I'd like us to build a self-balancing reaction wheel cube for the control courses our service engineers run at customers' sites. Someone stands it on one corner by hand and it has to stay there. It must recover when it's let go up to 5° off balance in any direction, and on command turn about its upright diagonal, one turn in 10 seconds or quicker. It doesn't have to get up by itself. Trainees should see the wheels and the insides working. We'd build one a year and look after it ourselves.

It travels in a padded case, so keep it within 170 mm along an edge and 2.2 kg with its battery. It must take the six-cell 22.2 V, 1.3 Ah packs we already carry: 75 × 37 × 35 mm, about 210 g, with an XT60 lead and a balance plug for our chargers. I want an hour of demonstration from one charge, at about 25 W on average. One exercise runs the wheels up to 6,000 rpm. Charging, reprogramming and switching off must all work without opening the thing, and one finger must be enough to cut the motors' power. It lives indoors on a dry table, and it will topple off its corner onto that table many times. That mustn't put it out of action.

It's a showpiece, so treat it as a premium product: precision comes before cost. We have the usual general workshop, with welding, sheet metal, lathes, mills, printers and an electronics bench, and regular suppliers for castings, mouldings, laser cutting, plating, circuit boards and catalogue parts.

## Design

**What the corner demands**

1. **The catch sets the torque.** With the centre of mass taken at the middle of the cube, it sits 0.866 × edge above the tip. At both limits of the brief, 170 mm and 2.2 kg, a 5° lean pulls with 2.2 × 9.81 × 0.147 × sin 5° = 0.28 N m. At 150 mm and an estimated 1.85 kg it pulls with 1.85 × 9.81 × 0.130 × sin 5° = 0.21 N m. I choose a 150 mm edge.

2. **Three wheels at right angles.** Two could hold both tilt axes, but most corrections would also turn the cube about its diagonal, with nothing to cancel it. Three control tilt and turn. Their axes pass through the face centres and cross at the cube's centre.

3. **Direct drive.** A balancing wheel reverses constantly, and gear backlash would leave it without torque at each reversal. A flat 24 V, 60 W outrunner gives 0.036 N m/A. The drives supply 2 A lasting and 6 A peak, so 0.072 and 0.216 N m. In the worst direction one wheel pulls fully and the other two half as hard the other way: 0.816 × 1.5 × 0.216 = 0.26 N m. That exceeds the 0.21 needed, but not the 0.28 of the largest cube allowed.

4. **No brakes.** A person stands the cube up, so nothing has to stop a wheel suddenly. A slot in each motor plate and the gap in each bridge leave room for a brake later.

**Fitting large wheels into a small cube**

5. **Wheels outside, motors inside.** With the motors outermost, the wheels would lie about 27 to 35 mm deep and run into one another above 2 × (75 − 35) = 80 mm diameter. Directly behind the plates they can be 108 mm. The same rim section on the smaller wheel would have (36/50)³ = 0.37 of the inertia.

6. **Steel rims.** Each rim is 108 mm outside, 92 inside and 8 wide. It weighs about 159 g and gives 0.159 × (0.054² + 0.046²)/2 = 4.0 × 10⁻⁴ kg m². Aluminium would save weight but need nearly three times the speed to store the same momentum. Hoop stress at 6,000 rpm is about 7,900 × 34² = 9 MPa.

7. **A bridge behind each wheel.** The motor hangs on a stainless arm that stands on the plate outside the rim. The wheel has 1.5 mm to the plate, 1.5 to the arm and 1.9 to the legs. Without further support, the arm alone would carry motor and wheel. A 4 × 9 × 4 mm flanged bearing in the plate therefore holds the shaft's outer end.

8. **Lining up three bearings.** The motor already has two, so a third in a tight seat would fight them. Its seat is 9.3 mm for a 9 mm ring. Two dowels set bridge to plate, then the ring is glued where the shaft puts it.

**A frame that hides nothing**

9. **Six open plates.** Closed metal panels would hide the wheels. Four bars on every plate would double every cube edge. Each plate has two opposite edge bars and crossed braces, so the twelve edges are covered once. The plates are 3 mm aluminium 7075, with bars and braces 4 mm wide.

10. **Eight stainless corner blocks.** Each 15 mm block takes one M3 screw from each of three plates. The three threads meet 9.7 mm below each face, so 8 mm screws stop 0.2 mm short of the crossing holes. The plates' pattern makes four blocks right-handed and four left-handed.

**Power, control and reach from outside**

11. **Two boards on two upper faces.** The lower three faces carry wheels. The mainboard holds the controller, three plug-in drives, the inertial sensor and a micro-B socket at its edge. The battery board carries the pack, fuse and switches. The third upper face stays free for access.

12. **Cutting the current.** Peak draw is about 3 × 6 + 0.5 = 18.5 A, behind a 20 A fuse. MOSFETs make and break it and conduct only while both slide switches are on, so moving either one cuts the drives. They also open below 19.4 V to protect the pack.

13. **Holding the pack.** Two straps hold it on a 3 mm foam pad, between two padded stops. Its XT60 sits on an ear of the board, within reach through the frame. A 0.5 mm PET guard separates the board's live pins from the face plate.

14. **Cables.** Each motor has one eight-wire cable: 16 AWG for phases and ground, 22 AWG for the Hall sensors and their supply. These and the 14 AWG power lead are tied to a printed post in the middle of the cube. No cable crosses a moving joint.

**Making one a year**

- Nothing here justifies a mould or die.
- Plates: milled from sheet. On the motor plates the bearing seat is bored in the set-up that reams the dowel holes.
- Corners and bridges: milled from stainless, 304 for the corners and 17-4PH for the bridges, with cutter radii in the inside corners. The 17-4PH is bought already hardened, because hardening would shrink a finished bridge.
- Hubs: bore, pilot and wheel face turned in one chucking, so the wheel runs true; then milled, drilled and tapped.
- Wheels: rim and bore turned in one chucking, then spokes, boss and pocket milled from both sides.
- Boards: FR4, four copper layers for the mainboard and two for the battery board. Four patch wires on the mainboard's solder side are soldered by hand.
- Pack stops and cable post: printed in PETG. Pin guard: cut from sheet.
- Bought: motors, drives, controller, bearings, connectors, switches, pack, straps, ties and fasteners. A 52 mm camera filter serves as a hard standing disc and is no part of the cube.

**Assembly and service**

1. Press the dowels into the bridge and screw on the motor.
2. Clamp the hub 1.5 mm off the bridge, before the wheel covers its set screws. Fit the wheel, balance it and mark it to the hub.
3. Bond the bearing to the shaft against the hub's nose, screw down the plate, then glue the outer ring from outside.
4. Join the three wheel units with corner blocks.
5. Plug two of the motor cables into their motors, then add the battery unit and the control unit. Connect the board plugs, slide in and strap the pack, plug in the third motor, and tie the cables.
6. Close the empty face. Plug in the pack last, from outside.

Removing the empty face plate gives access to the pack and cables. To change a wheel, its unit comes out of the cube, the bridge screws are undone, and a puller draws plate and bearing off the shaft together.

**Check against the brief**

- **Recovery from 5°:** to be checked at the weight with panes. Without them the torque is enough, 0.26 against 0.21 N m in the worst direction, as long as the wheels run well below top speed. Near 6,000 rpm a wheel has no speed left to gain, so recovery is not assured there, and the controller must slow the wheels before the cube is let go. Control still has to be tested.
- **One turn in 10 s:** to be tested for friction at the tip. A solid cube of this mass has 1.85 × 0.15² / 6 = 0.0069 kg m², about ten times the √3 × 4.0 × 10⁻⁴ that the three wheels bring to bear on the diagonal, so they need only some 60 rpm.
- **Edge:** met, 150 mm against 170.
- **Mass:** 1.85 kg estimated without the panes, against 2.2; to be weighed with them.
- **Existing packs:** met. The padded stops stand 75 mm apart, the pack's length. Round its 37 × 35 mm, the pad and the board, a strap needs 2 × (37 + 39.6) = 153 of its 200 mm, and the XT60 matches.
- **One hour:** to be tested. 22.2 × 1.3 / 25 = 1.15 h, less what the low-voltage cut-off leaves in the pack.
- **6,000 rpm:** missed over part of the charge. The motor generates 0.036 × 628 = 22.6 V at that speed, so it needs a pack above about 23 V. A full pack gives 25.2 V, but the nominal voltage is 22.2. A winding of 0.030 N m/A would need only 18.8 V but cut the catch to 0.22 N m, so it calls for stronger drives too. May this exercise be kept for freshly charged packs?
- **Charging, programming and switching off while closed:** possible through the open plates, where one finger on either switch cuts the motors' power, but still to be tried by hand through the openings in the panes. The wheels coast after power is cut.
- **Visible working parts:** the wheels and the insides can be seen, but safety is missed. The spokes are open to fingers and the rim reaches 34 m/s, so trainees must keep their hands away. Clear polycarbonate panes must therefore close the windows of all six plates, with openings for plugs and switches, walled inside so that no finger reaches a wheel. Two things have to be worked out. On the lower faces a pane has only 1.5 mm behind the plate before it meets the wheel, and in front of the plate it takes every fall. On the upper faces the walls must pass the boards and cables and still leave a finger room at the switches. The panes add weight: at 2.2 kg the catch takes 2.2 × 9.81 × 0.130 × sin 5° = 0.24 N m, which leaves under a tenth of the 0.26 to spare. The warmth inside has to be tested.
- **Repeated toppling:** to be tested, and the main risk. The centre falls from 135 mm, disc included, to 75 mm, which gives up to √(2 × 9.81 × 0.060) = 1.1 m/s. If a rigidly held arm bent by the full 1.5 mm gap, it would see 3 × 197,000 × 1.5 × 2 / 55.5² = 580 MPa. The brief allows no mat to soften the fall, and 304 yields at about 210 MPa. The bridges are therefore of 17-4PH stainless hardened to H1025, which yields at about 1,000 MPa; bridges, plates and bearings still have to pass the test, with many falls from every side. A fall off the table can bend an arm.
- **Cost:** not costed.

The model that follows doesn't have the panes yet. They must be in it before the cube is released.

design.py (build123d, millimetres) builds the pieces and their assembly, and ends with product, the parts list, where each made piece names the folder of its shop programs. Its other words: bodies: what moves as one, the first standing still; joins: how the copies of a body hold; joints: a tree, each at 0 in the pose drawn; holds_by: the pair that keeps a setting, or hand, or load; lifts_off: kept on by its weight, or free to be pulled out; flexible: thin and springy; cables: drawn only; order: each copy with the way it comes from, and how far; show: about six seconds of the product at work; prop: only held or worked on; yearly: how many are made in a year; spec: the ratings, loads, sizes and flows of such a product; drives: what moves each axis; balances: it walks, flies, swims or balances; tolerances: datums, sizes and fits that matter, by piece. Part 1 of 2:

FILE: design.py
"""Self-balancing reaction wheel cube, standing on one corner.

The cube's own frame has its origin at the standing tip and its axes along the three edges there.
Each face has a frame too: origin at its middle, x along its edge bars, z (the depth) inward.
"""
import math

from build123d import *


# Frame
EDGE = 150
HALF = EDGE / 2
PLATE_T = 3
BAR_W = 4
BRACE_W = 4
BRACE_START = 0.7
BREAK = 0.3
CORNER = 15
CORNER_LIP = 4
SEAT_R = 5
SEAT_PLAY = 0.15
CORNER_SCREW = 9.7
WINDOW_R = 10
WINDOW_CUT = 122.5
LUG_R = 4.2
LUG_BLEND = 4
CENTRE_HALF = 10
CENTRE_R = 8
BAND_R_IN = 46
BAND_R_OUT = 54
BAND_BLEND = 4
PAD_W = 26
PAD_BLEND = 3
SLOT_W = 10.5
SLOT_L = 16

# M3 screws, countersunk with a T10 socket (ISO 14581), and nuts
M3 = 3
M3_CLEAR = 3.4
M3_HEAD = 5.5
M3_SINK = 6.3
TORX = (2.8, 2.05)
FRAME_SCREW_L = 8
BOARD_SCREW_L = 10
SET_SCREW_L = 5
NUT_AF = 5.5
NUT_H = 2.4

# Pan-head tapping screws for the printed pieces
TAPPING_D = 2.9
TAPPING_L = 9.5
TAPPING_HEAD = (5.5, 2.4)
TAPPING_PILOT = 2.3

# Outer bearing, F684ZZ, with its flange behind the plate
SHAFT_D = 4
SHAFT_PLAY = 0.01  # the motor's shaft slides into hub and bearing
BEARING_D = 9
BEARING_W = 4
BEARING_FLANGE_D = 10.3
BEARING_FLANGE_T = 1
INNER_RING_D = 5.4
BEARING_SEAT_D = 9.3  # the bearing finds the shaft's line in this gap before it is glued
SEAT_BREAK = 0.2

# Wheel and hub
WHEEL_D = 108
RIM_BORE = 92
WHEEL_W = 8
WHEEL_DEPTH = 4.5
RIM_BREAK = 0.4
SPOKE_W = 3
SPOKE_T = 3
BOSS_BLEND = 3.5
RIM_BLEND = 5
WHEEL_SCREW_R = 9
BOSS_R = 6
WHEEL_WEB = 2.5
HUB_R = 3.5
HUB_PLAY = 0.2
HUB_T = WHEEL_W - WHEEL_WEB
PILOT_D = 8
PILOT_PLAY = 0.02
NOSE_H = WHEEL_DEPTH - BEARING_W  # the hub's nose bears on the bearing's inner ring
TRIM_D = 4
TRIM_DEPTH = 1
TRIM_ANGLE = 20
WHEEL_ANGLES = (22, 105, 48)

# Motor bridge
BRIDGE_W = 23
BRIDGE_GAP = 13
BRIDGE_NEAR = 55.5
BRIDGE_FAR = 74
LEG_H = 11
ARM_T = 4
ARM_W = 5.5
ARM_BLEND = 5
HEAD_R = 4.2
LEG_BREAK = 0.5
BOLT_X = 9
BOLT_ROWS = (58.5, 70.5)
BOLT_THREAD = 6.5
BOLT_DRILL = 8.5
MOTOR_DEPTH = PLATE_T + LEG_H + ARM_T

# Two dowels, ISO 2338, set each bridge on its plate; their holes are blind
DOWEL_D = 2.5
DOWEL_L = 6
DOWEL_PROUD = 1.5
DOWEL_PRESS_D = 2.49
DOWEL_SOCKET_D = 2.52
DOWEL_SOCKET_DEPTH = 1.7
DOWEL_DRILL = 2.4
REAMER_ROOM = 0.5

# Flat motor, 43 mm class
MOTOR_D = 42.8
MOTOR_SCREW_R = 11
MOTOR_THREAD = 5
MOTOR_PILOT_D = 12
MOTOR_FLANGE_T = 3
MOTOR_BOSS_R = 13.5
MOTOR_L = 22.5
MOTOR_SHAFT_L = 17.8
MOTOR_TAB_L = 42
MOTOR_TAB_W = 24
MOTOR_SOCKET_R = 35
MOTOR_TURNS = (30, 30, 150)

# Boards
BOARD = 95
BOARD_T = 1.6
BOARD_HOLES = 85
BOARD_HOLE_D = 3.2
SPACER_D = 6
SPACER_H = 3
PITCH = 2.54
PIN = 0.64
CONTACT_GRIP = 0.015
PIN_HOLE = 1.0
LEAD_PLAY = 0.4
LEAD_PROUD = 1
SOLDER_FOOT = 0.45
SOCKET_H = 7.5
STRIP_GROOVE = 0.4
PIN_STRIP_H = 2.5
CONTROLLER_AT = (-34.5, -1)
CONTROLLER_PINS = 22
ROW_GAP = 9 * PITCH
DRIVE_X = 17
DRIVE_YS = (-30, 0, 30)
POWER_PINS = 13
SIGNAL_PINS = 11
HEADER_X = 40.2
HEADER_YS = (-26.3, 0, 26.3)
CAP_X = -9
CAP_PITCH = 13.4
CAP_D = 12.5
CAP_H = 15
CAP_LIFT = 1
CAP_CRANK = 1.6  # the leads set the can aside, clear of a plug in the nearest drive's USB socket
LOW_CAP = (10, 8)  # in front of the drives' USB sockets, under their plugs
CAP_LEADS = 5
CAP_HOLE = 1.2
BUZZER_AT = (-12, -37.3)
BUZZER = (12, 7.5)
BUZZER_LEADS = 7.6
SERVO_AT = (-28.3, -42.2)
INLET_AT = (-29.3, 42)
PATCH_END = (-27, -16.8)

# USB micro-B socket, Molex 47346, at the mainboard's upper edge
USB = (7.5, 5, 2.6)
USB_MOUTH = (6.9, 1.85)
USB_PROUD = 0.7
USB_X = 0

# Molex Mini-Fit Jr, 2 x 4 poles
FIT_PITCH = 4.2
FIT_ROWS = 5.5
FIT_L = 18
FIT_W = 9.6
FIT_H = 12.8
FIT_NOSE = 9.6
FIT_PLUG_H = 10
FIT_HOLE = 1.4

# Amass XT60
XT_PITCH = 7.2
XT_W = 15.8
XT_T = 8.2
XT_L = 16
XT_NOSE = 7.5
XT_PIN_D = 3.5
XT_PLUG_L = 7.5
XT_HOLE = 4.5
XT_ANGLED_HOLE = 2.7
XT_ANGLED_MOUTH = 16.35
XT_ANCHOR_AT = (6.75, 6)
XT_ANCHOR_SLOT = (1.7, 0.6)

# Battery board
BATTERY = (75, 37, 35)
BATTERY_AT = (0, (BATTERY[1] - BOARD) / 2)  # flush with the edge at the empty face
BATTERY_PAD_T = 3  # lifts the pack above the nuts
STRAP_W = 12
STRAP_T = 1
STRAP_PITCH = 26
STRAP_SLOT = (14, 2)
STOP = (8, 18, 14)
STOP_PAD_T = 2
STOP_SCREWS = 10
EAR = (26.5, 20)  # carries the pack's connector and the fuse
EAR_R = 1
PACK_INLET_AT = (30, -58)
FUSE_AT = (45, -52.5)
OUTLET_AT = (-44.5, -1)
SWITCH_YS = (0, 15)
GUARD_T = 0.5
GUARD_HOLE_D = 6.4

# Cable post: square bars that hang from the battery board into the middle of the cube
POST_AT = (25, 5)
POST_BAR = 8
POST_FOOT = (22, 9)
POST_SCREWS = 14
POST_ARM_H = 62
POST_LEGS = (12, -28)
POST_LEG_END = 80
POST_SPUR_H = 50
POST_SPUR_L = 18
POST_BLEND = 2

# Right-angle slide switch with two poles, C&K 1000 class
SWITCH = (12.7, 6.4, 11.4)
SLIDER_W = 3.9
SLIDER_L = 5.1
SLIDER_TRAVEL = 3.7
SWITCH_PITCH = 4.7
SWITCH_ROWS = (-8.9, -12.7)
SWITCH_HOLE = 1.8

# JST XH plug with seven poles on the battery's balance lead
BALANCE_PLUG = (19.8, 4.1, 7.5)
BALANCE_PITCH = 2.5
BALANCE_POLES = 7

# The camera lens filter that the cube stands on
FILTER_D = 54
FILTER_H = 5
FILTER_THREAD_D = 52
FILTER_THREAD_H = 1.5
FILTER_BORE = 49
GLASS_T = 2
FILTER_NOTCHES = 120

# Wires, over their insulation
AWG14 = 3.2
AWG16 = 2.4
AWG22 = 1.5
AWG24 = 1.2
LOOM_D = 7.4
TIE_W = 2.5
TIE_T = 0.9

LOW = (Align.CENTER, Align.CENTER, Align.MIN)
HIGH = (Align.CENTER, Align.CENTER, Align.MAX)
BRACE_END = (HALF - CORNER_LIP, HALF - CORNER)
BRACE_SLOPE = (BRACE_END[1] - BRACE_START) / BRACE_END[0]
BRACE_RISE = BRACE_START + BRACE_W * math.hypot(1, BRACE_SLOPE)


def polar(radius, angle):
    return radius * math.cos(math.radians(angle)), radius * math.sin(math.radians(angle))


def square(side):
    return [(x * side / 2, y * side / 2) for x, y in ((1, 1), (-1, 1), (-1, -1), (1, -1))]


def row(count, pitch=PITCH):
    return [(k - (count - 1) / 2) * pitch for k in range(count)]


def near(sketch, *points):
    """The sketch's corners that lie nearest to the points."""
    return [sketch.vertices().sort_by_distance((*point, 0))[0] for point in points]


def both_sides(x, y):
    return (x, y), (-x, y)


def rims(part, diameter):
    """The part's round edges of that diameter."""
    return [edge for edge in part.edges().filter_by(GeomType.CIRCLE) if abs(2 * edge.radius - diameter) < 0.01]


CORNER_HOLES = square(EDGE - 2 * CORNER_SCREW)
LUG_HOLES = square(BOARD_HOLES)
BOLT_HOLES = [(x, y) for y in BOLT_ROWS for x in (-BOLT_X, BOLT_X)]
DOWEL_HOLES = both_sides(BOLT_X, sum(BOLT_ROWS) / 2)
MOTOR_HOLES = [polar(MOTOR_SCREW_R, 90 + 120 * k) for k in range(3)]
WHEEL_HOLES = [polar(WHEEL_SCREW_R, 120 * k) for k in range(3)]
TRIM_HOLES = [polar((WHEEL_D + RIM_BORE) / 4, TRIM_ANGLE + 120 * k) for k in range(3)]
SET_SCREW_ANGLES = [60 + 120 * k for k in range(3)]
HUB_FLAT = WHEEL_SCREW_R / 2 + HUB_R
SHAFT_R = (SHAFT_D - SHAFT_PLAY) / 2


# ---------------------------------------------------------------- frame

def plate_blank(waist=0):
    """An hourglass with a bar along the top and the bottom, and an ear for each corner block."""
    lip, end = BRACE_END
    tip = [(waist, side * (BRACE_START + waist * BRACE_SLOPE)) for side in (1, -1)] if waist else [(-BRACE_START / BRACE_SLOPE, 0)]
    with BuildSketch() as bay:
        Polygon((lip, end), *tip, (lip, -end), align=None)
        fillet(near(bay, *tip), CENTRE_R if waist else WINDOW_R)
    with BuildSketch() as blank:
        RectangleRounded(2 * lip, 2 * lip, SEAT_R)
        Rectangle(2 * (end + CORNER_LIP), EDGE)
        with GridLocations(2 * (end + CORNER_LIP), EDGE, 2, 2):
            Circle(CORNER_LIP, mode=Mode.SUBTRACT)
        with PolarLocations(0, 2):
            add(bay.sketch, mode=Mode.SUBTRACT)
    return blank.sketch


def window(floor=0):
    """The opening between two braces and a bar; floor cuts off its tip at the plate's middle."""
    top = HALF - BAR_W
    side = (WINDOW_CUT - BRACE_RISE) / (1 + BRACE_SLOPE)
    right = [(side, WINDOW_CUT - side), (WINDOW_CUT - top, top)]
    tip = both_sides((floor - BRACE_RISE) / BRACE_SLOPE, floor)[::-1] if floor else [(0, BRACE_RISE)]
    with BuildSketch() as opening:
        Polygon(*tip, *right, *[(-x, y) for x, y in reversed(right)], align=None)
        fillet(opening.vertices(), WINDOW_R)
    return opening.sketch


def face_plate_profile():
    with BuildSketch() as opening:
        add(window())
        with Locations(*LUG_HOLES[:2]):
            Circle(LUG_R, mode=Mode.SUBTRACT)
        roots = [v for v in opening.vertices() if math.dist((abs(v.X), v.Y), LUG_HOLES[0]) < 1.5 * LUG_R and v.Y < BRACE_SLOPE * abs(v.X) + BRACE_RISE + 0.01]
        fillet(roots, LUG_BLEND)
    with BuildSketch() as profile:
        add(plate_blank())
        with PolarLocations(0, 2):
            add(opening.sketch, mode=Mode.SUBTRACT)
    return profile.sketch


def motor_plate_profile():
    """A band across the upper window carries the pad for the bridge."""
    with BuildSketch() as inner:
        add(window(CENTRE_HALF))
        Circle(BAND_R_IN, mode=Mode.INTERSECT)
        fillet(near(inner, *both_sides(*polar(BAND_R_IN, 45))), BAND_BLEND)
    with BuildSketch() as outer:
        add(window(CENTRE_HALF))
        Circle(BAND_R_OUT, mode=Mode.SUBTRACT)
        Rectangle(PAD_W, EDGE, mode=Mode.SUBTRACT)
        fillet(near(outer, *both_sides(*polar(BAND_R_OUT, 45))), BAND_BLEND)
        fillet(near(outer, *both_sides(PAD_W / 2, BAND_R_OUT), *both_sides(PAD_W / 2, HALF)), PAD_BLEND)
    with BuildSketch() as profile:
        add(plate_blank(CENTRE_HALF))
        add([inner.sketch, outer.sketch], mode=Mode.SUBTRACT)
        add(window(CENTRE_HALF), rotation=180, mode=Mode.SUBTRACT)
        with Locations((0, HALF - BAR_W - SLOT_L / 2)):
            SlotOverall(SLOT_L, SLOT_W, rotation=90, mode=Mode.SUBTRACT)
    return profile.sketch


def from_below(points, z=0):
    """Places for holes that start on a face that looks toward -z."""
    return [Location((x, y, z), (180, 0, 0)) for x, y in points]


def make_face_plate():
    with BuildPart() as plate:
        extrude(face_plate_profile(), amount=PLATE_T)
        chamfer(plate.edges().filter_by(Plane.XY), BREAK)
        with Locations(*from_below(CORNER_HOLES + LUG_HOLES)):
            CounterSinkHole(M3_CLEAR / 2, M3_SINK / 2, counter_sink_angle=90)
    return plate.part


def make_motor_plate():
    with BuildPart() as plate:
        extrude(motor_plate_profile(), amount=PLATE_T)
        chamfer(plate.edges().filter_by(Plane.XY), BREAK)
        with Locations(*from_below(CORNER_HOLES + BOLT_HOLES)):
            CounterSinkHole(M3_CLEAR / 2, M3_SINK / 2, counter_sink_angle=90)
        Hole(BEARING_SEAT_D / 2)
        chamfer(rims(plate, BEARING_SEAT_D), SEAT_BREAK)
        with Locations(*[(x, y, PLATE_T) for x, y in DOWEL_HOLES]):
            CounterSinkHole(DOWEL_SOCKET_D / 2, DOWEL_SOCKET_D / 2 + BREAK, DOWEL_SOCKET_DEPTH, 90)
            Hole(DOWEL_DRILL / 2, DOWEL_SOCKET_DEPTH + REAMER_ROOM)
    return plate.part


def corner_lip():
    """What stands beside a plate's ear on one face of a corner block."""
    lip, end = CORNER_LIP - SEAT_PLAY, CORNER - CORNER_LIP
    with BuildSketch() as shape:
        with BuildLine():
            Polyline((lip, lip + SEAT_R + SEAT_PLAY), (lip, CORNER), (0, CORNER), (0, 0), (end + lip, 0))
            RadiusArc((end + lip, 0), (end, lip), -lip)
            Line((end, lip), (lip + SEAT_R + SEAT_PLAY, lip))
            RadiusArc((lip + SEAT_R + SEAT_PLAY, lip), (lip, lip + SEAT_R + SEAT_PLAY), SEAT_R + SEAT_PLAY)
        make_face()
    return shape.sketch


CORNER_FACES = (Plane.XY, Plane.YZ, Plane.ZX)


def make_right_corner():
    with BuildPart() as corner:
        Box(CORNER, CORNER, CORNER, align=Align.MIN)
        with BuildSketch(*CORNER_FACES):
            Rectangle(CORNER, CORNER, align=Align.MIN)
            add(corner_lip(), mode=Mode.SUBTRACT)
        extrude(amount=PLATE_T, mode=Mode.SUBTRACT)
        with BuildSketch(*CORNER_FACES):  # tapped right through
            with Locations((CORNER_SCREW, CORNER_SCREW)):
                Circle(M3 / 2)
        extrude(amount=CORNER, mode=Mode.SUBTRACT)
    return corner.part


def make_left_corner():
    right = make_right_corner()
    with BuildPart() as corner:
        mirror(right, about=Plane.YZ)
    return corner.part


# ---------------------------------------------------------------- wheel unit

def triangle(points, radius):
    """A triangle rounded about three screws."""
    with BuildSketch() as shape:
        Polygon(*points, align=None)
        offset(amount=radius)
    return shape.sketch


def bridge_profile():
    with BuildSketch() as profile:
        add(triangle(MOTOR_HOLES, HEAD_R))
        with Locations(MOTOR_HOLES[0]):
            Polygon(*both_sides(*polar(HEAD_R, 30))[::-1], (0, 2 * HEAD_R), align=None)
        Rectangle(ARM_W, BRIDGE_FAR, align=(Align.CENTER, Align.MIN))
        with Locations((0, BRIDGE_NEAR)):
            Rectangle(BRIDGE_W, BRIDGE_FAR - BRIDGE_NEAR, align=(Align.CENTER, Align.MIN))
        fillet(near(profile, *both_sides(ARM_W / 2, BRIDGE_NEAR), *both_sides(ARM_W / 2, MOTOR_SCREW_R + HEAD_R)), ARM_BLEND)
        chamfer(near(profile, *both_sides(BRIDGE_W / 2, BRIDGE_FAR)), LEG_BREAK)
    return profile.sketch


def bridge_legs():
    with BuildSketch() as legs:
        with Locations((0, BRIDGE_NEAR)):
            Rectangle(BRIDGE_W, BRIDGE_FAR - BRIDGE_NEAR, align=(Align.CENTER, Align.MIN))
        Rectangle(BRIDGE_GAP, EDGE, mode=Mode.SUBTRACT)
        chamfer(legs.vertices().group_by(Axis.Y)[-1], LEG_BREAK)
    return legs.sketch


def make_motor_bridge():
    """Two legs stand on the plate; the arm reaches behind the wheel to the motor."""
    with BuildPart() as bridge:
        with BuildSketch(Plane.XY.offset(LEG_H)):
            add(bridge_profile())
        extrude(amount=ARM_T)
        chamfer(bridge.edges().group_by(Axis.Z)[-1], BREAK)
        extrude(bridge_legs(), amount=LEG_H)
        with Locations(*from_below(MOTOR_HOLES, LEG_H)):
            CounterSinkHole(M3_CLEAR / 2, M3_SINK / 2, counter_sink_angle=90)
        Hole(MOTOR_PILOT_D / 2)  # for the motor's pilot
        chamfer(rims(bridge, MOTOR_PILOT_D), BREAK)
        with Locations(*from_below(BOLT_HOLES)):
            Hole(M3 / 2, BOLT_THREAD)
            Hole(2.5 / 2, BOLT_DRILL)
        with Locations(*from_below(DOWEL_HOLES)):
            CounterSinkHole(DOWEL_PRESS_D / 2, DOWEL_PRESS_D / 2 + BREAK, DOWEL_L - DOWEL_PROUD, 90)
            Hole(DOWEL_DRILL / 2, DOWEL_L - DOWEL_PROUD + REAMER_ROOM)
    return bridge.part


def wheel_windows():
    with BuildSketch() as windows:
        Circle(RIM_BORE / 2)
        add(triangle(WHEEL_HOLES, BOSS_R), mode=Mode.SUBTRACT)
        with PolarLocations(WHEEL_D / 4, 3):
            Rectangle(WHEEL_D / 2, SPOKE_W, mode=Mode.SUBTRACT)
        for radius, blend in ((WHEEL_SCREW_R + BOSS_R, BOSS_BLEND), (RIM_BORE / 2, RIM_BLEND)):
            fillet(near(windows, *[polar(radius, 120 * k + side) for k in range(3) for side in (-5, 5)]), blend)
    return windows.sketch


def make_wheel():
    """The outer face is z = 0. The hub lies in a pocket on the inner side.

    Three spots in the rim's inner face are drilled deeper to balance it: each millimetre takes 5 g mm, to 6 deep at most.
    """
    relief = (WHEEL_W - SPOKE_T) / 2
    with BuildPart() as wheel:
        Cylinder(WHEEL_D / 2, WHEEL_W, align=LOW)
        chamfer(wheel.edges().filter_by(GeomType.CIRCLE), RIM_BREAK)
        with BuildSketch(Plane.XY, Plane.XY.offset(WHEEL_W - relief)):
            Circle(RIM_BORE / 2)
            add(triangle(WHEEL_HOLES, BOSS_R), mode=Mode.SUBTRACT)
        extrude(amount=relief, mode=Mode.SUBTRACT)
        for level in (0, -1):
            boss = wheel.faces().group_by(Axis.Z)[level].sort_by(SortBy.AREA)[0]
            chamfer(boss.edges(), BREAK)
        chamfer([edge for edge in rims(wheel, RIM_BORE) if abs(edge.center().Z - WHEEL_W / 2) > WHEEL_W / 3], RIM_BREAK)
        extrude(wheel_windows(), amount=WHEEL_W, mode=Mode.SUBTRACT)
        with BuildSketch(Plane.XY.offset(WHEEL_WEB)):
            add(triangle(WHEEL_HOLES, HUB_R + HUB_PLAY))
        extrude(amount=HUB_T, mode=Mode.SUBTRACT)
        mouth = wheel.edges(Select.LAST).group_by(Axis.Z)[-1]
        Hole(PILOT_D / 2)
        chamfer(mouth + rims(wheel, PILOT_D), BREAK)
        with Locations(*from_below(WHEEL_HOLES)):
            CounterSinkHole(M3_CLEAR / 2, M3_SINK / 2, counter_sink_angle=90)
        with Locations(*[(x, y, WHEEL_W) for x, y in TRIM_HOLES]):
            Hole(TRIM_D / 2, TRIM_DEPTH)
    return wheel.part


def make_hub():
    """The face that carries the wheel is z = 0, with the pilot and the nose below it."""
    with BuildPart() as hub:
        extrude(triangle(WHEEL_HOLES, HUB_R), amount=HUB_T)
        chamfer(hub.edges().filter_by(Plane.XY), BREAK)
        Cylinder((PILOT_D - PILOT_PLAY) / 2, WHEEL_WEB, align=HIGH)
        chamfer(hub.edges().group_by(Axis.Z)[0], BREAK)
        Cylinder(INNER_RING_D / 2, WHEEL_WEB + NOSE_H, align=HIGH)
        Hole(SHAFT_D / 2)
        chamfer(rims(hub, SHAFT_D), BREAK)
        with Locations(*WHEEL_HOLES):
            Hole(M3 / 2)
        with Locations(*[Rot(0, 0, angle) * Location((0, 0, HUB_T / 2), (0, 90, 0)) for angle in SET_SCREW_ANGLES]):
            Cylinder(M3 / 2, HUB_FLAT, align=LOW, mode=Mode.SUBTRACT)
    return hub.part


# ---------------------------------------------------------------- bought: motor, bearing, screws

def turned(*outline):
    """A solid of revolution about z from (radius, z) points."""
    with BuildPart() as part:
        with BuildSketch(Plane.XZ):
            Polygon(*outline, align=None)
        revolve(axis=Axis.Z)
    return part.part


def make_motor_stator():
    """Flange at z = 0, bearing tube, and twelve wound teeth. The tab points along x."""
    with BuildPart() as stator:
        Cylinder(MOTOR_D / 2, MOTOR_FLANGE_T, align=LOW)
        chamfer(stator.edges().group_by(Axis.Z)[0], BREAK)
        Cylinder((MOTOR_PILOT_D - PILOT_PLAY) / 2, 1.5, align=HIGH)
        Cylinder(MOTOR_BOSS_R, 6, align=LOW)
        Cylinder(7, 18.5, align=LOW)
        with Locations((0, 0, 12.5)):
            with PolarLocations(11, 12):
                Box(12, 2.4, 8)
            with PolarLocations(12.5, 12):
                Box(6, 4.8, 11)
            with PolarLocations(17, 12):
                Box(1.4, 7.4, 8)
        Hole((SHAFT_D + 0.04) / 2)
        with Locations(*from_below([polar(MOTOR_SCREW_R, 60 + 120 * k) for k in range(3)])):
            Hole(M3 / 2, MOTOR_THREAD)
    return stator.part


def make_motor_hall_board():
    with BuildPart() as board:
        with BuildSketch(Plane.XY.offset(MOTOR_FLANGE_T)):
            Circle(MOTOR_D / 2)
            RectangleRounded(MOTOR_TAB_L, MOTOR_TAB_W, 2, align=(Align.MIN, Align.CENTER))
            Circle(MOTOR_BOSS_R, mode=Mode.SUBTRACT)
            with Locations(*placed([MOTOR_SOCKET_PLACE], FIT_PINS)):
                Circle((FIT_HOLE - LEAD_PLAY) / 2, mode=Mode.SUBTRACT)
        extrude(amount=BOARD_T)
    return board.part


def make_motor_rotor():
    """The steel bell with its sixteen magnets and vent holes."""
    with BuildPart() as rotor:
        with BuildSketch(Plane.XZ):
            Polygon((SHAFT_R, 19), (5, 19), (5, 21), (20, 21), (20, 5.6), (MOTOR_D / 2, 5.6), (MOTOR_D / 2, MOTOR_L - 0.8),
                    (MOTOR_D / 2 - 0.8, MOTOR_L), (SHAFT_R, MOTOR_L), align=None)
        revolve(axis=Axis.Z)
        with Locations((0, 0, 12.5)):
            with PolarLocations(19.3, 16):
                Box(1.8, 6, 10)
        with PolarLocations(13, 6):
            Hole(3.5)
    return rotor.part


def make_motor_shaft():
    with BuildPart() as shaft:
        with Locations((0, 0, -MOTOR_SHAFT_L)):
            Cylinder(SHAFT_R, MOTOR_SHAFT_L + MOTOR_L, align=LOW)
        chamfer(shaft.edges().group_by(Axis.Z)[0], BREAK)
    return shaft.part


def make_bearing_outer_ring():
    """With both shields; the plain end is z = 0."""
    r, w, bore, shield = BEARING_D / 2, BEARING_W, BEARING_D / 2 - 0.7, INNER_RING_D / 2 + 0.1
    return turned((shield, 0.25), (bore, 0.25), (bore, 0), (r - 0.15, 0), (r, 0.15), (r, w - BEARING_FLANGE_T), (BEARING_FLANGE_D / 2, w - BEARING_FLANGE_T),
                  (BEARING_FLANGE_D / 2, w), (bore, w), (bore, w - 0.25), (shield, w - 0.25))


def make_bearing_inner_ring():
    r, w = SHAFT_D / 2, BEARING_W
    return turned((r, 0.15), (r + 0.15, 0), (INNER_RING_D / 2, 0), (INNER_RING_D / 2, w), (r + 0.15, w), (r, w - 0.15))


def make_dowel():
    """ISO 2338."""
    with BuildPart() as dowel:
        Cylinder(DOWEL_D / 2, DOWEL_L, align=LOW)
        chamfer(dowel.edges().filter_by(GeomType.CIRCLE), DOWEL_D / 10)
    return dowel.part


def torx_socket():
    points, flutes = TORX
    with BuildSketch() as socket:
        Circle(points / 2)
        with PolarLocations(flutes / 2 + 0.55, 6):
            Circle(0.55, mode=Mode.SUBTRACT)
    return socket.sketch


def countersunk_screw(length):
    """ISO 14581 M3."""
    with BuildPart() as screw:
        with BuildSketch(Plane.XZ):
            Polygon((0, 0), (0, -length), (1.2, -length), (M3 / 2, 0.3 - length), (M3 / 2, (M3 - M3_SINK) / 2),
                    (M3_HEAD / 2, (M3_HEAD - M3_SINK) / 2), (M3_HEAD / 2, 0), align=None)
        revolve(axis=Axis.Z)
        extrude(torx_socket(), amount=-0.8, mode=Mode.SUBTRACT)
    return screw.part


def make_tapping_screw():
    r, (head, high) = TAPPING_D / 2, TAPPING_HEAD
    return turned((0, high), (0, -TAPPING_L), (0.3, -TAPPING_L), (r, 2.3 - TAPPING_L), (r, 0), (head / 2, 0), (head / 2, high - 1), (head / 2 - 1, high))


def make_frame_screw():
    return countersunk_screw(FRAME_SCREW_L)


def make_board_screw():
    return countersunk_screw(BOARD_SCREW_L)


def make_set_screw():
    """ISO 4026 M3."""
    with BuildPart() as screw:
        Cylinder(M3 / 2, SET_SCREW_L, align=HIGH)
        chamfer(screw.edges().group_by(Axis.Z)[0], 0.35)
        with BuildSketch():
            RegularPolygon(0.75, 6, major_radius=False)
        extrude(amount=-1.2, mode=Mode.SUBTRACT)
    return screw.part


def make_nut():
    """ISO 4032 M3."""
    with BuildPart() as nut:
        with BuildSketch():
            RegularPolygon(NUT_AF / 2, 6, major_radius=False)
            Circle(M3 / 2, mode=Mode.SUBTRACT)
        extrude(amount=NUT_H)
    return nut.part


def make_spacer():
    with BuildPart() as spacer:
        Cylinder(SPACER_D / 2, SPACER_H, align=LOW)
        Hole(BOARD_HOLE_D / 2)
    return spacer.part


# ---------------------------------------------------------------- boards

FIT_PINS = [(x, y) for y in (FIT_ROWS / 2, -FIT_ROWS / 2) for x in row(4, FIT_PITCH)]
XT_PINS = [(x, 0) for x in row(2, XT_PITCH)]
CAP_PINS = [(x, 0) for x in row(2, CAP_LEADS)]
BUZZER_PINS = [(x, 0) for x in row(2, BUZZER_LEADS)]
SWITCH_PINS = [(x, y) for y in SWITCH_ROWS for x in row(3, SWITCH_PITCH)]
XT_ANCHORS = both_sides(*XT_ANCHOR_AT)
SERVO_PINS = [(x, y) for x in row(5) for y in row(3)]
SIGNAL_SHIFT = (POWER_PINS - SIGNAL_PINS) * PITCH / 2
CONTROLLER_ROWS = [Pos(side * ROW_GAP / 2, 0) * Rot(0, 0, 90) for side in (1, -1)]
POWER_ROW = Pos(0, ROW_GAP / 2) * Rot(0, 0, 180)
SIGNAL_ROW = Pos(SIGNAL_SHIFT, -ROW_GAP / 2)

MOTOR_SOCKET_PLACE = Pos(MOTOR_SOCKET_R, 0) * Rot(0, 0, 90)
CONTROLLER_PLACE = Pos(*CONTROLLER_AT)
DRIVE_PLACES = [Pos(DRIVE_X, y) for y in DRIVE_YS]
HEADER_PLACES = [Pos(HEADER_X, y) * Rot(0, 0, 90) for y in HEADER_YS]
CAP_PLACES = [Pos(CAP_X, k * CAP_PITCH) * Rot(0, 0, 90) for k in range(4)]
TALL_CAP_PLACES, LOW_CAP_PLACES = CAP_PLACES[1::2], CAP_PLACES[::2]
BUZZER_PLACE = Pos(*BUZZER_AT)
USB_PLACE = Pos(USB_X, -BOARD / 2)
INLET_PLACE = Pos(*INLET_AT)
ANGLED_PLACES = [Pos(*PACK_INLET_AT) * Rot(0, 0, 90), Pos(*OUTLET_AT) * Rot(0, 0, -90)]
SWITCH_PLACES = [Pos(BOARD / 2, y) * Rot(0, 0, -90) for y in SWITCH_YS]
STRAP_XS = [BATTERY_AT[0] + x for x in row(2, STRAP_PITCH)]
STRAP_SLOT_Y = BATTERY_AT[1] + (BATTERY[1] + STRAP_SLOT[1]) / 2
STOP_PLACES = [Pos(*BATTERY_AT) * Rot(0, 0, turn) * Pos((BATTERY[0] + STOP[0]) / 2 + STOP_PAD_T, 0) for turn in (0, 180)]
STOP_HOLES = [(0, y) for y in row(2, STOP_SCREWS)]
POST_HOLES = [(0, y) for y in row(2, POST_SCREWS)]


def strip_pins(count):
    return [(x, 0) for x in row(count)]


def placed(places, pins):
    return [place * Pos(*pin) for place in places for pin in pins]


CONTROLLER_HOLES = placed([CONTROLLER_PLACE * place for place in CONTROLLER_ROWS], strip_pins(CONTROLLER_PINS))
DRIVE_HOLES = (placed([place * POWER_ROW for place in DRIVE_PLACES], strip_pins(POWER_PINS))
               + placed([place * SIGNAL_ROW for place in DRIVE_PLACES], strip_pins(SIGNAL_PINS)))
MAINBOARD_LEADS = {PIN_HOLE: CONTROLLER_HOLES + DRIVE_HOLES + placed([BUZZER_PLACE], BUZZER_PINS),
                   FIT_HOLE: placed(HEADER_PLACES, FIT_PINS), CAP_HOLE: placed(CAP_PLACES, CAP_PINS), XT_HOLE: placed([INLET_PLACE], XT_PINS)}
BATTERY_BOARD_LEADS = {XT_ANGLED_HOLE: placed(ANGLED_PLACES, XT_PINS), SWITCH_HOLE: placed(SWITCH_PLACES, SWITCH_PINS)}
TAPPING_HOLES = placed(STOP_PLACES, STOP_HOLES) + placed([Pos(*POST_AT)], POST_HOLES)


def drilled_board(profile, holes):
    with BuildPart() as board:
        with BuildSketch():
            add(profile)
            for d, places in ((BOARD_HOLE_D, LUG_HOLES), *holes):
                with Locations(*places):
                    Circle(d / 2, mode=Mode.SUBTRACT)
        extrude(amount=BOARD_T)
    return board.part


def make_mainboard():
    """Solder side at z = 0, outward; the parts face the middle of the cube."""
    return drilled_board(Rectangle(BOARD, BOARD), (*MAINBOARD_LEADS.items(), (PIN_HOLE, placed([Pos(*SERVO_AT)], SERVO_PINS) + [Pos(*PATCH_END)])))


def battery_board_outline():
    """The pack's plug stands clear of the ear's side, so that a finger and a thumb meet on its ribbed faces."""
    with BuildSketch() as outline:
        Rectangle(BOARD, BOARD)
        with Locations((BOARD / 2, -BOARD / 2)):
            Rectangle(*EAR, align=Align.MAX)
        fillet(outline.vertices().group_by(Axis.Y)[0] + near(outline, (BOARD / 2 - EAR[0], -BOARD / 2)), EAR_R)
    return outline.sketch


def battery_board_profile():
    """Each strap passes through a slot on one side of the pack and round the edge on the other."""
    with BuildSketch() as profile:
        add(battery_board_outline())
        with Locations(*[(x, STRAP_SLOT_Y) for x in STRAP_XS]):
            RectangleRounded(*STRAP_SLOT, 0.9, mode=Mode.SUBTRACT)
    return profile.sketch


def make_battery_board():
    with BuildSketch() as profile:
        add(battery_board_profile())
        with Locations(*placed(ANGLED_PLACES, XT_ANCHORS)):
            SlotOverall(*XT_ANCHOR_SLOT, rotation=90, mode=Mode.SUBTRACT)
    return drilled_board(profile.sketch, (*BATTERY_BOARD_LEADS.items(), (BOARD_HOLE_D, TAPPING_HOLES)))


def pin_guard_profile():
    with BuildSketch() as profile:
        add(battery_board_outline())
        with Locations(*LUG_HOLES):
            Circle(GUARD_HOLE_D / 2, mode=Mode.SUBTRACT)
    return profile.sketch


def make_pin_guard():
    """An insulating sheet behind the face plate, over the battery board's live pins; the spacers pass through it."""
    with BuildPart() as guard:
        extrude(pin_guard_profile(), amount=GUARD_T)
    return guard.part


def make_pack_stop():
    """One stands at each end of the pack, faced with a pad."""
    with BuildPart() as stop:
        with BuildSketch():
            RectangleRounded(*STOP[:2], 1)
        extrude(amount=STOP[2])
        fillet(stop.edges().group_by(Axis.Z)[-1], 0.8)
        with Locations(*STOP_HOLES):
            Cylinder(TAPPING_PILOT / 2, TAPPING_L, align=LOW, mode=Mode.SUBTRACT)
    return stop.part


def make_cable_post():
    """A stem, an arm with two legs, and a spur: each cable is tied along one of these bars."""
    near_leg, far_leg = POST_LEGS
    upward = (Align.CENTER, Align.MIN)
    with BuildPart() as post:
        with BuildSketch(Plane.YZ) as frame:
            Rectangle(*POST_FOOT, align=upward)
            Rectangle(POST_BAR, POST_ARM_H, align=upward)
            with Locations(((near_leg + far_leg) / 2, POST_ARM_H)):
                Rectangle(near_leg - far_leg + POST_BAR, POST_BAR)
            for y, start in ((near_leg, POST_ARM_H), (far_leg, POST_SPUR_H - POST_BAR / 2)):
                with Locations((y, start)):
                    Rectangle(POST_BAR, POST_LEG_END - start, align=upward)
            fillet(near(frame, *both_sides(POST_BAR / 2, POST_FOOT[1]), *both_sides(POST_BAR / 2, POST_ARM_H - POST_BAR / 2)), POST_BLEND)
        extrude(amount=POST_BAR / 2, both=True)
        with Locations((0, far_leg, POST_SPUR_H)):
            Box(POST_SPUR_L, POST_BAR, POST_BAR, align=(Align.MAX, Align.CENTER, Align.CENTER))
        with Locations(*POST_HOLES):
            Cylinder(TAPPING_PILOT / 2, POST_FOOT[1], align=LOW, mode=Mode.SUBTRACT)
    return post.part


# ---------------------------------------------------------------- bought: electrics (the board's face is z = 0)

def leads(pins, hole):
    """A part's leads, which pass through the board."""
    with BuildPart() as part:
        with Locations(*pins):
            Cylinder((hole - LEAD_PLAY) / 2, BOARD_T + LEAD_PROUD, align=HIGH)
    return part.part


def solder_joint(hole):
    """It fills a plated hole round its lead and stands as a cone on the board's outer face, here z = 0."""
    r, lead = hole / 2, (hole - LEAD_PLAY) / 2
    return turned((0, -LEAD_PROUD), (0, -LEAD_PROUD - 0.3), (lead + 0.1, -LEAD_PROUD - 0.2), (r + SOLDER_FOOT, 0),
                  (r, 0), (r, BOARD_T), (lead, BOARD_T), (lead, -LEAD_PROUD))


def strip_section(count):
    """A groove on each side between every two poles."""
    with BuildSketch() as section:
        Rectangle(count * PITCH, PITCH)
        with GridLocations(PITCH, PITCH, count - 1, 2):
            Rectangle(STRIP_GROOVE, STRIP_GROOVE, rotation=45, mode=Mode.SUBTRACT)
    return section.sketch


def socket_strip(count):
    """Female header, 2.54 pitch; its contacts close a little under the square pins."""
    with BuildPart() as strip:
        extrude(strip_section(count), amount=SOCKET_H)
        add(leads(strip_pins(count), PIN_HOLE))
        with Locations(*[(x, 0, SOCKET_H) for x in row(count)]):
            Box(PIN - 2 * CONTACT_GRIP, PIN, 6, align=HIGH, mode=Mode.SUBTRACT)
    return strip.part


def pin_strip(count):
    """Male header under a module; z = 0 is the top of the socket."""
    with BuildPart() as strip:
        extrude(strip_section(count), amount=PIN_STRIP_H)
        with Locations(*strip_pins(count)):
            Box(PIN, PIN, 5.5, align=HIGH)
    return strip.part


def make_controller():
    """ESP32-S3 development board: radio module and antenna toward -y, two USB sockets toward +y.

    Those face the power inlet and stay unused: its USB pins run to the mainboard's own socket, where it is flashed and logged in place.
    """
    with BuildPart() as module:
        with Locations(*CONTROLLER_ROWS):
            add(pin_strip(CONTROLLER_PINS))
        with Locations((0, 3.5, PIN_STRIP_H)):
            Box(25.4, 63, BOARD_T, align=LOW)
        with Locations((0, 0, PIN_STRIP_H + BOARD_T)):
            with Locations((0, -21.5)):
                Box(18, 25.5, 0.8, align=LOW)
            with Locations((0, -18.5)):
                Box(15.8, 17.6, 3.1, align=LOW)
            with Locations(*both_sides(6, 32.5)):
                Box(7.5, 5.5, 2.6, align=LOW)
            with Locations(*both_sides(5, 22)):
                Box(3, 4, 2, align=LOW)
            with Locations((3, 12), (-3, 2)):
                Box(5, 5, 1.2, align=LOW)
    return module.part


def make_motor_drive():
    """Four-quadrant servo drive module, 35.6 x 26.7. It is tuned in place through an up-angled micro-B lead, which has 20 of room toward -x."""
    with BuildPart() as module:
        with Locations(POWER_ROW):
            add(pin_strip(POWER_PINS))
        with Locations(SIGNAL_ROW):
            add(pin_strip(SIGNAL_PINS))
        with Locations((-1.3, 0, PIN_STRIP_H)):
            Box(35.6, 26.7, BOARD_T, align=LOW)
        with Locations((0, 0, PIN_STRIP_H + BOARD_T)):
            with Locations((-3, -3)):
                Box(10, 10, 1.4, align=LOW)
            with Locations(*[(10, y) for y in row(3, 6)]):
                Box(6, 5, 1, align=LOW)
            with Locations((-16, 0)):
                Box(5.5, 7.5, 2.6, align=LOW)
    return module.part


def can(diameter, high):
    with BuildPart() as part:
        Cylinder(diameter / 2, high, align=LOW)
        fillet(part.edges().filter_by(GeomType.CIRCLE), 0.7)
        with Locations((0, 0, 2.5)):
            Torus(diameter / 2 + 0.4, 0.8, mode=Mode.SUBTRACT)
    return part.part


def make_capacitor():
    lead = CAP_HOLE - LEAD_PLAY
    with BuildPart() as cap:
        with Locations((CAP_CRANK, 0, CAP_LIFT)):
            add(can(CAP_D, CAP_H))
        with Locations(*[(x + CAP_CRANK / 2, y) for x, y in CAP_PINS]):
            Box(CAP_CRANK + lead + 0.1, lead + 0.1, CAP_LIFT, align=LOW)
        add(leads(CAP_PINS, CAP_HOLE))
    return cap.part


def make_low_capacitor():
    with BuildPart() as cap:
        add([can(*LOW_CAP), leads(CAP_PINS, CAP_HOLE)])
    return cap.part


def make_buzzer():
    diameter, high = BUZZER
    with BuildPart() as buzzer:
        Cylinder(diameter / 2, high, align=LOW)
        with Locations((0, 0, high)):
            Hole(1, 1)
        add(leads(BUZZER_PINS, PIN_HOLE))
    return buzzer.part


def make_usb_socket():
    """Surface-mounted; y = 0 is the board's edge, and the mouth looks toward -y."""
    wide, deep, high = USB
    with BuildPart() as socket:
        with Locations((0, -USB_PROUD)):
            Box(wide, deep, high, align=(Align.CENTER, Align.MIN, Align.MIN))
        with BuildSketch(Plane.XZ.offset(USB_PROUD)) as mouth:
            with Locations((0, high / 2)):
                Rectangle(*USB_MOUTH)
            chamfer(mouth.vertices().group_by(Axis.Y)[0], 0.75)
        extrude(amount=1.5 - deep, mode=Mode.SUBTRACT)
    return socket.part


FIT_CAVITIES = [(x, y) for y in (FIT_PITCH / 2, -FIT_PITCH / 2) for x in row(4, FIT_PITCH)]


def make_motor_header():
    """Mini-Fit Jr 5566, eight poles, with the ramp for the plug's latch on -y."""
    with BuildPart() as header:
        Box(FIT_L, FIT_W, FIT_H, align=LOW)
        add(leads(FIT_PINS, FIT_HOLE))
        with Locations(*[(x, y, FIT_H) for x, y in FIT_CAVITIES]):
            Box(3.7, 3.7, FIT_NOSE + 0.4, align=HIGH, mode=Mode.SUBTRACT)
        with BuildSketch(Plane.YZ):
            Polygon((-FIT_W / 2, FIT_H - 1), (-FIT_W / 2 - 1, FIT_H - 4), (-FIT_W / 2, FIT_H - 4), align=None)
        extrude(amount=1.7, both=True)
    return header.part


def make_motor_plug():
    """Mini-Fit Jr 5557; z = 0 is the header's mouth."""
    side = -FIT_W / 2
    with BuildPart() as plug:
        Box(FIT_L, FIT_W, FIT_PLUG_H, align=LOW)
        with Locations(*FIT_CAVITIES):
            Box(3.6, 3.6, FIT_NOSE, align=HIGH)
            with Locations((0, 0, FIT_PLUG_H)):
                Box(3.4, 3.4, 4, align=HIGH, mode=Mode.SUBTRACT)
        with BuildSketch(Plane.YZ):
            Polygon((side, 4), (side - 1.2, 4), (side - 1.2, -4.05), (side - 0.4, -4.05), (side - 0.4, -4.6), (side - 1.4, -6), (side - 2.2, -6),
                    (side - 2.2, 9.5), (side - 1.2, 9.5), (side - 1.2, 5.5), (side, 5.5), align=None)
        extrude(amount=2, both=True)
    return plug.part


def xt60_section(inset=0):
    """Keyed by two cut corners on the minus side, -x."""
    with BuildSketch() as section:
        Rectangle(XT_W - 2 * inset, XT_T - 2 * inset)
        chamfer(section.vertices().group_by(Axis.X)[0], 2.6 - 0.6 * inset)
    return section.sketch


def xt60_shell():
    with BuildPart() as shell:
        extrude(xt60_section(), amount=XT_L)
        with BuildSketch(Plane.XY.offset(XT_L)):
            add(xt60_section(0.9))
            with Locations(*XT_PINS):
                Circle(XT_PIN_D / 2, mode=Mode.SUBTRACT)
        extrude(amount=-XT_NOSE, mode=Mode.SUBTRACT)
        with Locations(*[(1, y, (XT_L - XT_NOSE) / 2) for y in (-XT_T / 2, XT_T / 2)]):
            Box(11, 0.8, 5.5, mode=Mode.SUBTRACT)
    return shell.part


def make_power_header():
    """XT60 male, upright."""
    with BuildPart() as header:
        add([xt60_shell(), leads(XT_PINS, XT_HOLE)])
    return header.part


XT_LYING = Pos(0, XT_ANGLED_MOUTH - XT_L, XT_T / 2) * Rot(-90, 0, 0)


def make_angled_power_header():
    """XT60PW male, lying on the board with its mouth toward +y. Two soldered tabs take the plug's pull."""
    with BuildPart() as header:
        add([XT_LYING * xt60_shell(), leads(XT_PINS, XT_ANGLED_HOLE)])
        Box(XT_PITCH + XT_ANGLED_HOLE, 3.7, XT_T - 2, align=LOW)
        with Locations(*[(x, y, -BOARD_T - LEAD_PROUD) for x, y in XT_ANCHORS]):
            Box(0.4, 1.2, BOARD_T + LEAD_PROUD + XT_T / 2, align=LOW)
    return header.part


def make_power_plug():
    """XT60 female; z = 0 is the header's mouth."""
    with BuildPart() as plug:
        extrude(xt60_section(), amount=XT_PLUG_L)
        with BuildSketch():
            add(xt60_section(0.9))
            with Locations(*XT_PINS):
                Circle(XT_PIN_D / 2 - CONTACT_GRIP, mode=Mode.SUBTRACT)
        extrude(amount=0.3 - XT_NOSE)
        with Locations(*[(x, y, XT_PLUG_L) for x, y in XT_PINS]):
            Hole(2.4, 3)
        with Locations(*[(1, y, z + XT_PLUG_L / 2) for y in (-XT_T / 2, XT_T / 2) for z in row(4, 1.4)]):
            Box(10, 0.6, 0.7, mode=Mode.SUBTRACT)
    return plug.part


def make_power_switch():
    """Its front, y = 0, lies on the board's edge; each pole's three leads bend down behind it."""
    long, deep, high = SWITCH
    with BuildPart() as switch:
        Box(long, deep, high, align=(Align.CENTER, Align.MAX, Align.MIN))
        with Locations((0, 0, high / 2)):
            Box(SLIDER_W + SLIDER_TRAVEL, 2, SLIDER_W + 0.1, align=(Align.CENTER, Align.MAX, Align.CENTER), mode=Mode.SUBTRACT)
        for y, level in zip(SWITCH_ROWS, (0.3 * high, 0.7 * high)):
            with Locations(*[(x, y) for x in row(3, SWITCH_PITCH)]):
                Box(1.3, 0.8, level, align=LOW)
                with Locations((0, 0, level)):
                    Box(1.3, -y - deep, 0.8, align=(Align.CENTER, Align.MIN, Align.MAX))
        add(leads(SWITCH_PINS, SWITCH_HOLE))
    return switch.part


def make_switch_slider():
    with BuildPart() as slider:
        with Locations((0, -2, 0)):
            Box(SLIDER_W, SLIDER_L + 2, SLIDER_W, align=(Align.CENTER, Align.MIN, Align.CENTER))
        chamfer(slider.edges().group_by(Axis.Y)[-1], BREAK)
    return slider.part


def make_balance_plug():
    """The wires enter at the top; two ribs key it."""
    wide, thick, high = BALANCE_PLUG
    with BuildPart() as plug:
        Box(wide, thick, high, align=HIGH)
        with Locations(*both_sides(BALANCE_PITCH * (BALANCE_POLES - 1) / 2, thick / 2)):
            Box(1, 1.6, high, align=HIGH)
        with Locations(*[(x, 0) for x in row(BALANCE_POLES, BALANCE_PITCH)]):
            Box(1.9, 2.6, 4, align=HIGH, mode=Mode.SUBTRACT)
    return plug.part


def make_battery():
    with BuildPart() as pack:
        Box(*BATTERY, align=LOW)
        fillet(pack.edges(), 3)
    return pack.part


def make_battery_pad():
    with BuildPart() as pad:
        Box(BATTERY[0] - 6, BATTERY[1] - 6, BATTERY_PAD_T, align=LOW)
    return pad.part


def make_stop_pad():
    with BuildPart() as pad:
        Box(STOP_PAD_T, STOP[1] - 2, STOP[2], align=(Align.MAX, Align.CENTER, Align.MIN))
    return pad.part

def make_battery_strap():
    """Round the pack and the board; z = 0 is the board's outer face."""
    wide, high = BATTERY[1], BOARD_T + BATTERY_PAD_T + BATTERY[2]
    with BuildPart() as strap:
        with BuildSketch(Plane.YZ) as loop:
            with Locations((0, -STRAP_T)):
                Rectangle(wide + 2 * STRAP_T, high + 2 * STRAP_T, align=(Align.CENTER, Align.MIN))
            fillet(loop.vertices().group_by(Axis.Y)[-1], 3 + STRAP_T)
            fillet(loop.vertices().group_by(Axis.Y)[0], STRAP_T)
            Rectangle(wide, high - 3, align=(Align.CENTER, Align.MIN), mode=Mode.SUBTRACT)
            RectangleRounded(wide, high, 3, align=(Align.CENTER, Align.MIN), mode=Mode.SUBTRACT)
        extrude(amount=STRAP_W / 2, both=True)
    return strap.part


def tie_round(thick):
    """Drawn tight round a bundle that thick, which runs along z, and a bar of the cable post toward -y."""
    with BuildSketch() as held:
        RectangleRounded(POST_BAR, thick, thick / 2 - 0.1)
        Rectangle(POST_BAR, POST_BAR + thick / 2, align=(Align.CENTER, Align.MAX))
    with BuildPart() as tie:
        with BuildSketch():
            offset(held.sketch, TIE_T)
            add(held.sketch, mode=Mode.SUBTRACT)
        extrude(amount=TIE_W / 2, both=True)
        with Locations((0, thick / 2 + TIE_T / 2)):
            Box(4.5, 3.5, 4.5, align=(Align.CENTER, Align.MIN, Align.CENTER))
    return tie.part


def make_cable_tie():
    return tie_round(LOOM_D)


def make_power_lead_tie():
    return tie_round(AWG14)


def make_filter():
    """Its glass is level with the shoulder under the thread; its lower edge is knurled."""
    top = FILTER_H + FILTER_THREAD_H
    with BuildPart() as ring:
        add(turned((0, FILTER_H - GLASS_T), (FILTER_BORE / 2, FILTER_H - GLASS_T), (FILTER_BORE / 2, 0), (FILTER_D / 2, 0), (FILTER_D / 2, FILTER_H),
                   (FILTER_THREAD_D / 2, FILTER_H), (FILTER_THREAD_D / 2, top), (FILTER_BORE / 2, top), (FILTER_BORE / 2, FILTER_H), (0, FILTER_H)))
        with PolarLocations(FILTER_D / 2, FILTER_NOTCHES, 1):
            Box(0.5, 0.5, 0.6, rotation=(0, 0, 45), align=LOW, mode=Mode.SUBTRACT)
    return ring.part


# ---------------------------------------------------------------- places

POSE = Pos(0, 0, FILTER_H) * Plane(origin=(0, 0, 0), x_dir=(0, 1, -1), z_dir=(1, 1, 1)).location.inverse()
THIRDS = [POSE * Location((0, 0, 0), (1, 1, 1), 120 * k) for k in range(3)]
FLIP = Rot(180, 0, 0)
WHEELS = ("right wheel", "rear wheel", "left wheel")
MOTOR_FACES = [third * Pos(HALF, HALF, 0) for third in THIRDS]
UPPER_FACES = [third * Pos(HALF, HALF, EDGE) * FLIP for third in THIRDS]
HALF_TURNS = [POSE * Pos(HALF, HALF, HALF) * Rot(*turn) for turn in ((0, 0, 0), (0, 0, 180), (180, 0, 0), (0, 180, 0))]
RIGHT_CORNERS = [turn * Pos(-HALF, -HALF, -HALF) for turn in HALF_TURNS]
LEFT_CORNERS = [turn * Pos(HALF, -HALF, -HALF) for turn in HALF_TURNS]

WHEEL_PLACES = [face * Pos(0, 0, WHEEL_DEPTH) * Rot(0, 0, angle) for face, angle in zip(MOTOR_FACES, WHEEL_ANGLES)]
HUB_PLACES = [wheel * Pos(0, 0, WHEEL_WEB) for wheel in WHEEL_PLACES]
SET_SCREWS = [hub * Rot(0, 0, angle) * Location((SHAFT_R + SET_SCREW_L, 0, HUB_T / 2), (0, 90, 0)) for hub in HUB_PLACES for angle in SET_SCREW_ANGLES]
MOTOR_PLACES = [face * Pos(0, 0, MOTOR_DEPTH) * Rot(0, 0, angle) for face, angle in zip(MOTOR_FACES, MOTOR_TURNS)]
MOTOR_SOCKETS = [motor * Pos(0, 0, MOTOR_FLANGE_T + BOARD_T) * MOTOR_SOCKET_PLACE for motor in MOTOR_PLACES]

BOARD_FACES = UPPER_FACES[:2]
BATTERY_BOARD, MAINBOARD = [face * Pos(0, 0, PLATE_T + SPACER_H) for face in BOARD_FACES]
BATTERY_TOP, MAIN_TOP = [board * Pos(0, 0, BOARD_T) for board in (BATTERY_BOARD, MAINBOARD)]
BATTERY_PLACE = BATTERY_TOP * Pos(*BATTERY_AT, BATTERY_PAD_T)
BALANCE_H = BATTERY[2] - BALANCE_PLUG[0] / 2
BALANCE_PLACE = BATTERY_PLACE * Plane((-BALANCE_PLUG[2] / 2, -(BATTERY[1] + BALANCE_PLUG[1]) / 2, BALANCE_H), (0, 0, -1), (-1, 0, 0)).location
POST_PLACE = BATTERY_TOP * Pos(*POST_AT)
SLIDERS = [BATTERY_TOP * place * Pos(SLIDER_TRAVEL / 2, 0, SWITCH[2] / 2) for place in SWITCH_PLACES]  # switched on
CONTROLLER_SOCKETS = [MAIN_TOP * CONTROLLER_PLACE * place for place in CONTROLLER_ROWS]
POWER_SOCKETS = [MAIN_TOP * place * POWER_ROW for place in DRIVE_PLACES]
SIGNAL_SOCKETS = [MAIN_TOP * place * SIGNAL_ROW for place in DRIVE_PLACES]
MOTOR_HEADERS = [MAIN_TOP * place for place in HEADER_PLACES]
MOTOR_PLUGS = [header * Pos(0, 0, FIT_H) for header in MOTOR_SOCKETS + MOTOR_HEADERS]
POWER_PLUGS = [header * Pos(0, 0, XT_L) for header in (*[BATTERY_TOP * place * XT_LYING for place in ANGLED_PLACES], MAIN_TOP * INLET_PLACE)]


def station(at, heading, across):
    """A place that a bundle passes, in the cube's own frame."""
    heading, across = Vector(heading).normalized(), Vector(across)
    return POSE * Plane(at, across - heading * across.dot(heading), heading).location


def along_post(at, heading, side, thick=LOOM_D):
    """A place where a bundle lies along that side of one of the post's bars, in the post's frame."""
    side = Vector(side)
    return POST_PLACE * Plane(Vector(at) + side * (POST_BAR + thick) / 2, side.cross(Vector(heading)), heading).location


# The ways of the three motor cables and the power lead, from the mainboard on
TIE_PLACES = [along_post((0, POST_LEGS[1], POST_LEG_END - POST_BAR), (0, 0, 1), (1, 0, 0)),
              along_post((POST_BAR / 2 - POST_SPUR_L, POST_LEGS[1], POST_SPUR_H), (-1, 0, 0), (0, -1, 0)),
              along_post((0, POST_LEGS[1] / 2, POST_ARM_H), (0, 1, 0), (-1, 0, 0)),
              along_post((0, POST_LEGS[0], POST_LEG_END - POST_BAR / 2), (0, 0, 1), (-1, 0, 0))]
LOOMS = [[station((107.5, 103, 83), (0.2, -0.7, -1), (-1, 0, 0)), TIE_PLACES[0]], TIE_PLACES[1:2],
         [station((90, 117, 52), (-0.8, -0.1, 0.6), (0.6, 0, 0.8)), *TIE_PLACES[2:]]]
POWER_TIE = along_post((0, 0, POST_SPUR_H), (0, 0, -1), (1, 0, 0), AWG14)


def screws(places, holes, depth=0):
    return [place * Pos(x, y, depth) * FLIP for place in places for x, y in holes]


if __name__ == "__main__":
    motor_plate, face_plate, right_corner, left_corner = make_motor_plate(), make_face_plate(), make_right_corner(), make_left_corner()
    bridge, wheel, hub = make_motor_bridge(), make_wheel(), make_hub()
    stator, hall_board, rotor, shaft = make_motor_stator(), make_motor_hall_board(), make_motor_rotor(), make_motor_shaft()
    outer_ring, inner_ring = make_bearing_outer_ring(), make_bearing_inner_ring()
    screw, board_screw, set_screw, nut, spacer = make_frame_screw(), make_board_screw(), make_set_screw(), make_nut(), make_spacer()
    header, motor_plug, power_plug, angled_header = make_motor_header(), make_motor_plug(), make_power_plug(), make_angled_power_header()
    drive, capacitor, strap, tie = make_motor_drive(), make_capacitor(), make_battery_strap(), make_cable_tie()
    switch, slider, low_capacitor = make_power_switch(), make_switch_slider(), make_low_capacitor()
    dowel, tapping_screw, stop, stop_pad = make_dowel(), make_tapping_screw(), make_pack_stop(), make_stop_pad()
    strips = {count: socket_strip(count) for count in (CONTROLLER_PINS, POWER_PINS, SIGNAL_PINS)}
    solder = {hole: solder_joint(hole) for hole in MAINBOARD_LEADS}
    assembly = Compound(children=[
        *[face * motor_plate for face in MOTOR_FACES],  # Motor plate
        *[face * face_plate for face in UPPER_FACES],  # Face plate
        *[place * right_corner for place in RIGHT_CORNERS],  # Right corner
        *[place * left_corner for place in LEFT_CORNERS],  # Left corner
        *[place * screw for place in screws(MOTOR_FACES + UPPER_FACES, CORNER_HOLES)],  # Corner screw
        *[face * Pos(0, 0, PLATE_T) * bridge for face in MOTOR_FACES],  # Motor bridge
        *[face * Pos(x, y, PLATE_T - DOWEL_PROUD) * dowel for face in MOTOR_FACES for x, y in DOWEL_HOLES],  # Bridge dowel
        *[place * screw for place in screws(MOTOR_FACES, BOLT_HOLES)],  # Bridge screw
        *[place * stator for place in MOTOR_PLACES],  # Motor stator
        *[place * hall_board for place in MOTOR_PLACES],  # Motor Hall board
        *[place * header for place in MOTOR_SOCKETS],  # Motor socket
        *[place * rotor for place in MOTOR_PLACES],  # Motor rotor
        *[place * shaft for place in MOTOR_PLACES],  # Motor shaft
        *[place * screw for place in screws(MOTOR_FACES, MOTOR_HOLES, PLATE_T + LEG_H)],  # Motor screw
        *[place * hub for place in HUB_PLACES],  # Hub
        *[place * set_screw for place in SET_SCREWS],  # Set screw
        *[place * wheel for place in WHEEL_PLACES],  # Reaction wheel
        *[place * screw for place in screws(WHEEL_PLACES, WHEEL_HOLES)],  # Wheel screw
        *[face * outer_ring for face in MOTOR_FACES],  # Bearing outer ring
        *[face * inner_ring for face in MOTOR_FACES],  # Bearing inner ring
        *[place * board_screw for place in screws(BOARD_FACES, LUG_HOLES)],  # Board screw
        *[face * Pos(x, y, PLATE_T) * spacer for face in BOARD_FACES for x, y in LUG_HOLES],  # Board spacer
        *[top * Pos(x, y) * nut for top in (BATTERY_TOP, MAIN_TOP) for x, y in LUG_HOLES],  # Board nut
        MAINBOARD * make_mainboard(),  # Mainboard-1
        *[place * strips[CONTROLLER_PINS] for place in CONTROLLER_SOCKETS],  # Controller socket
        *[place * strips[POWER_PINS] for place in POWER_SOCKETS],  # Drive power socket
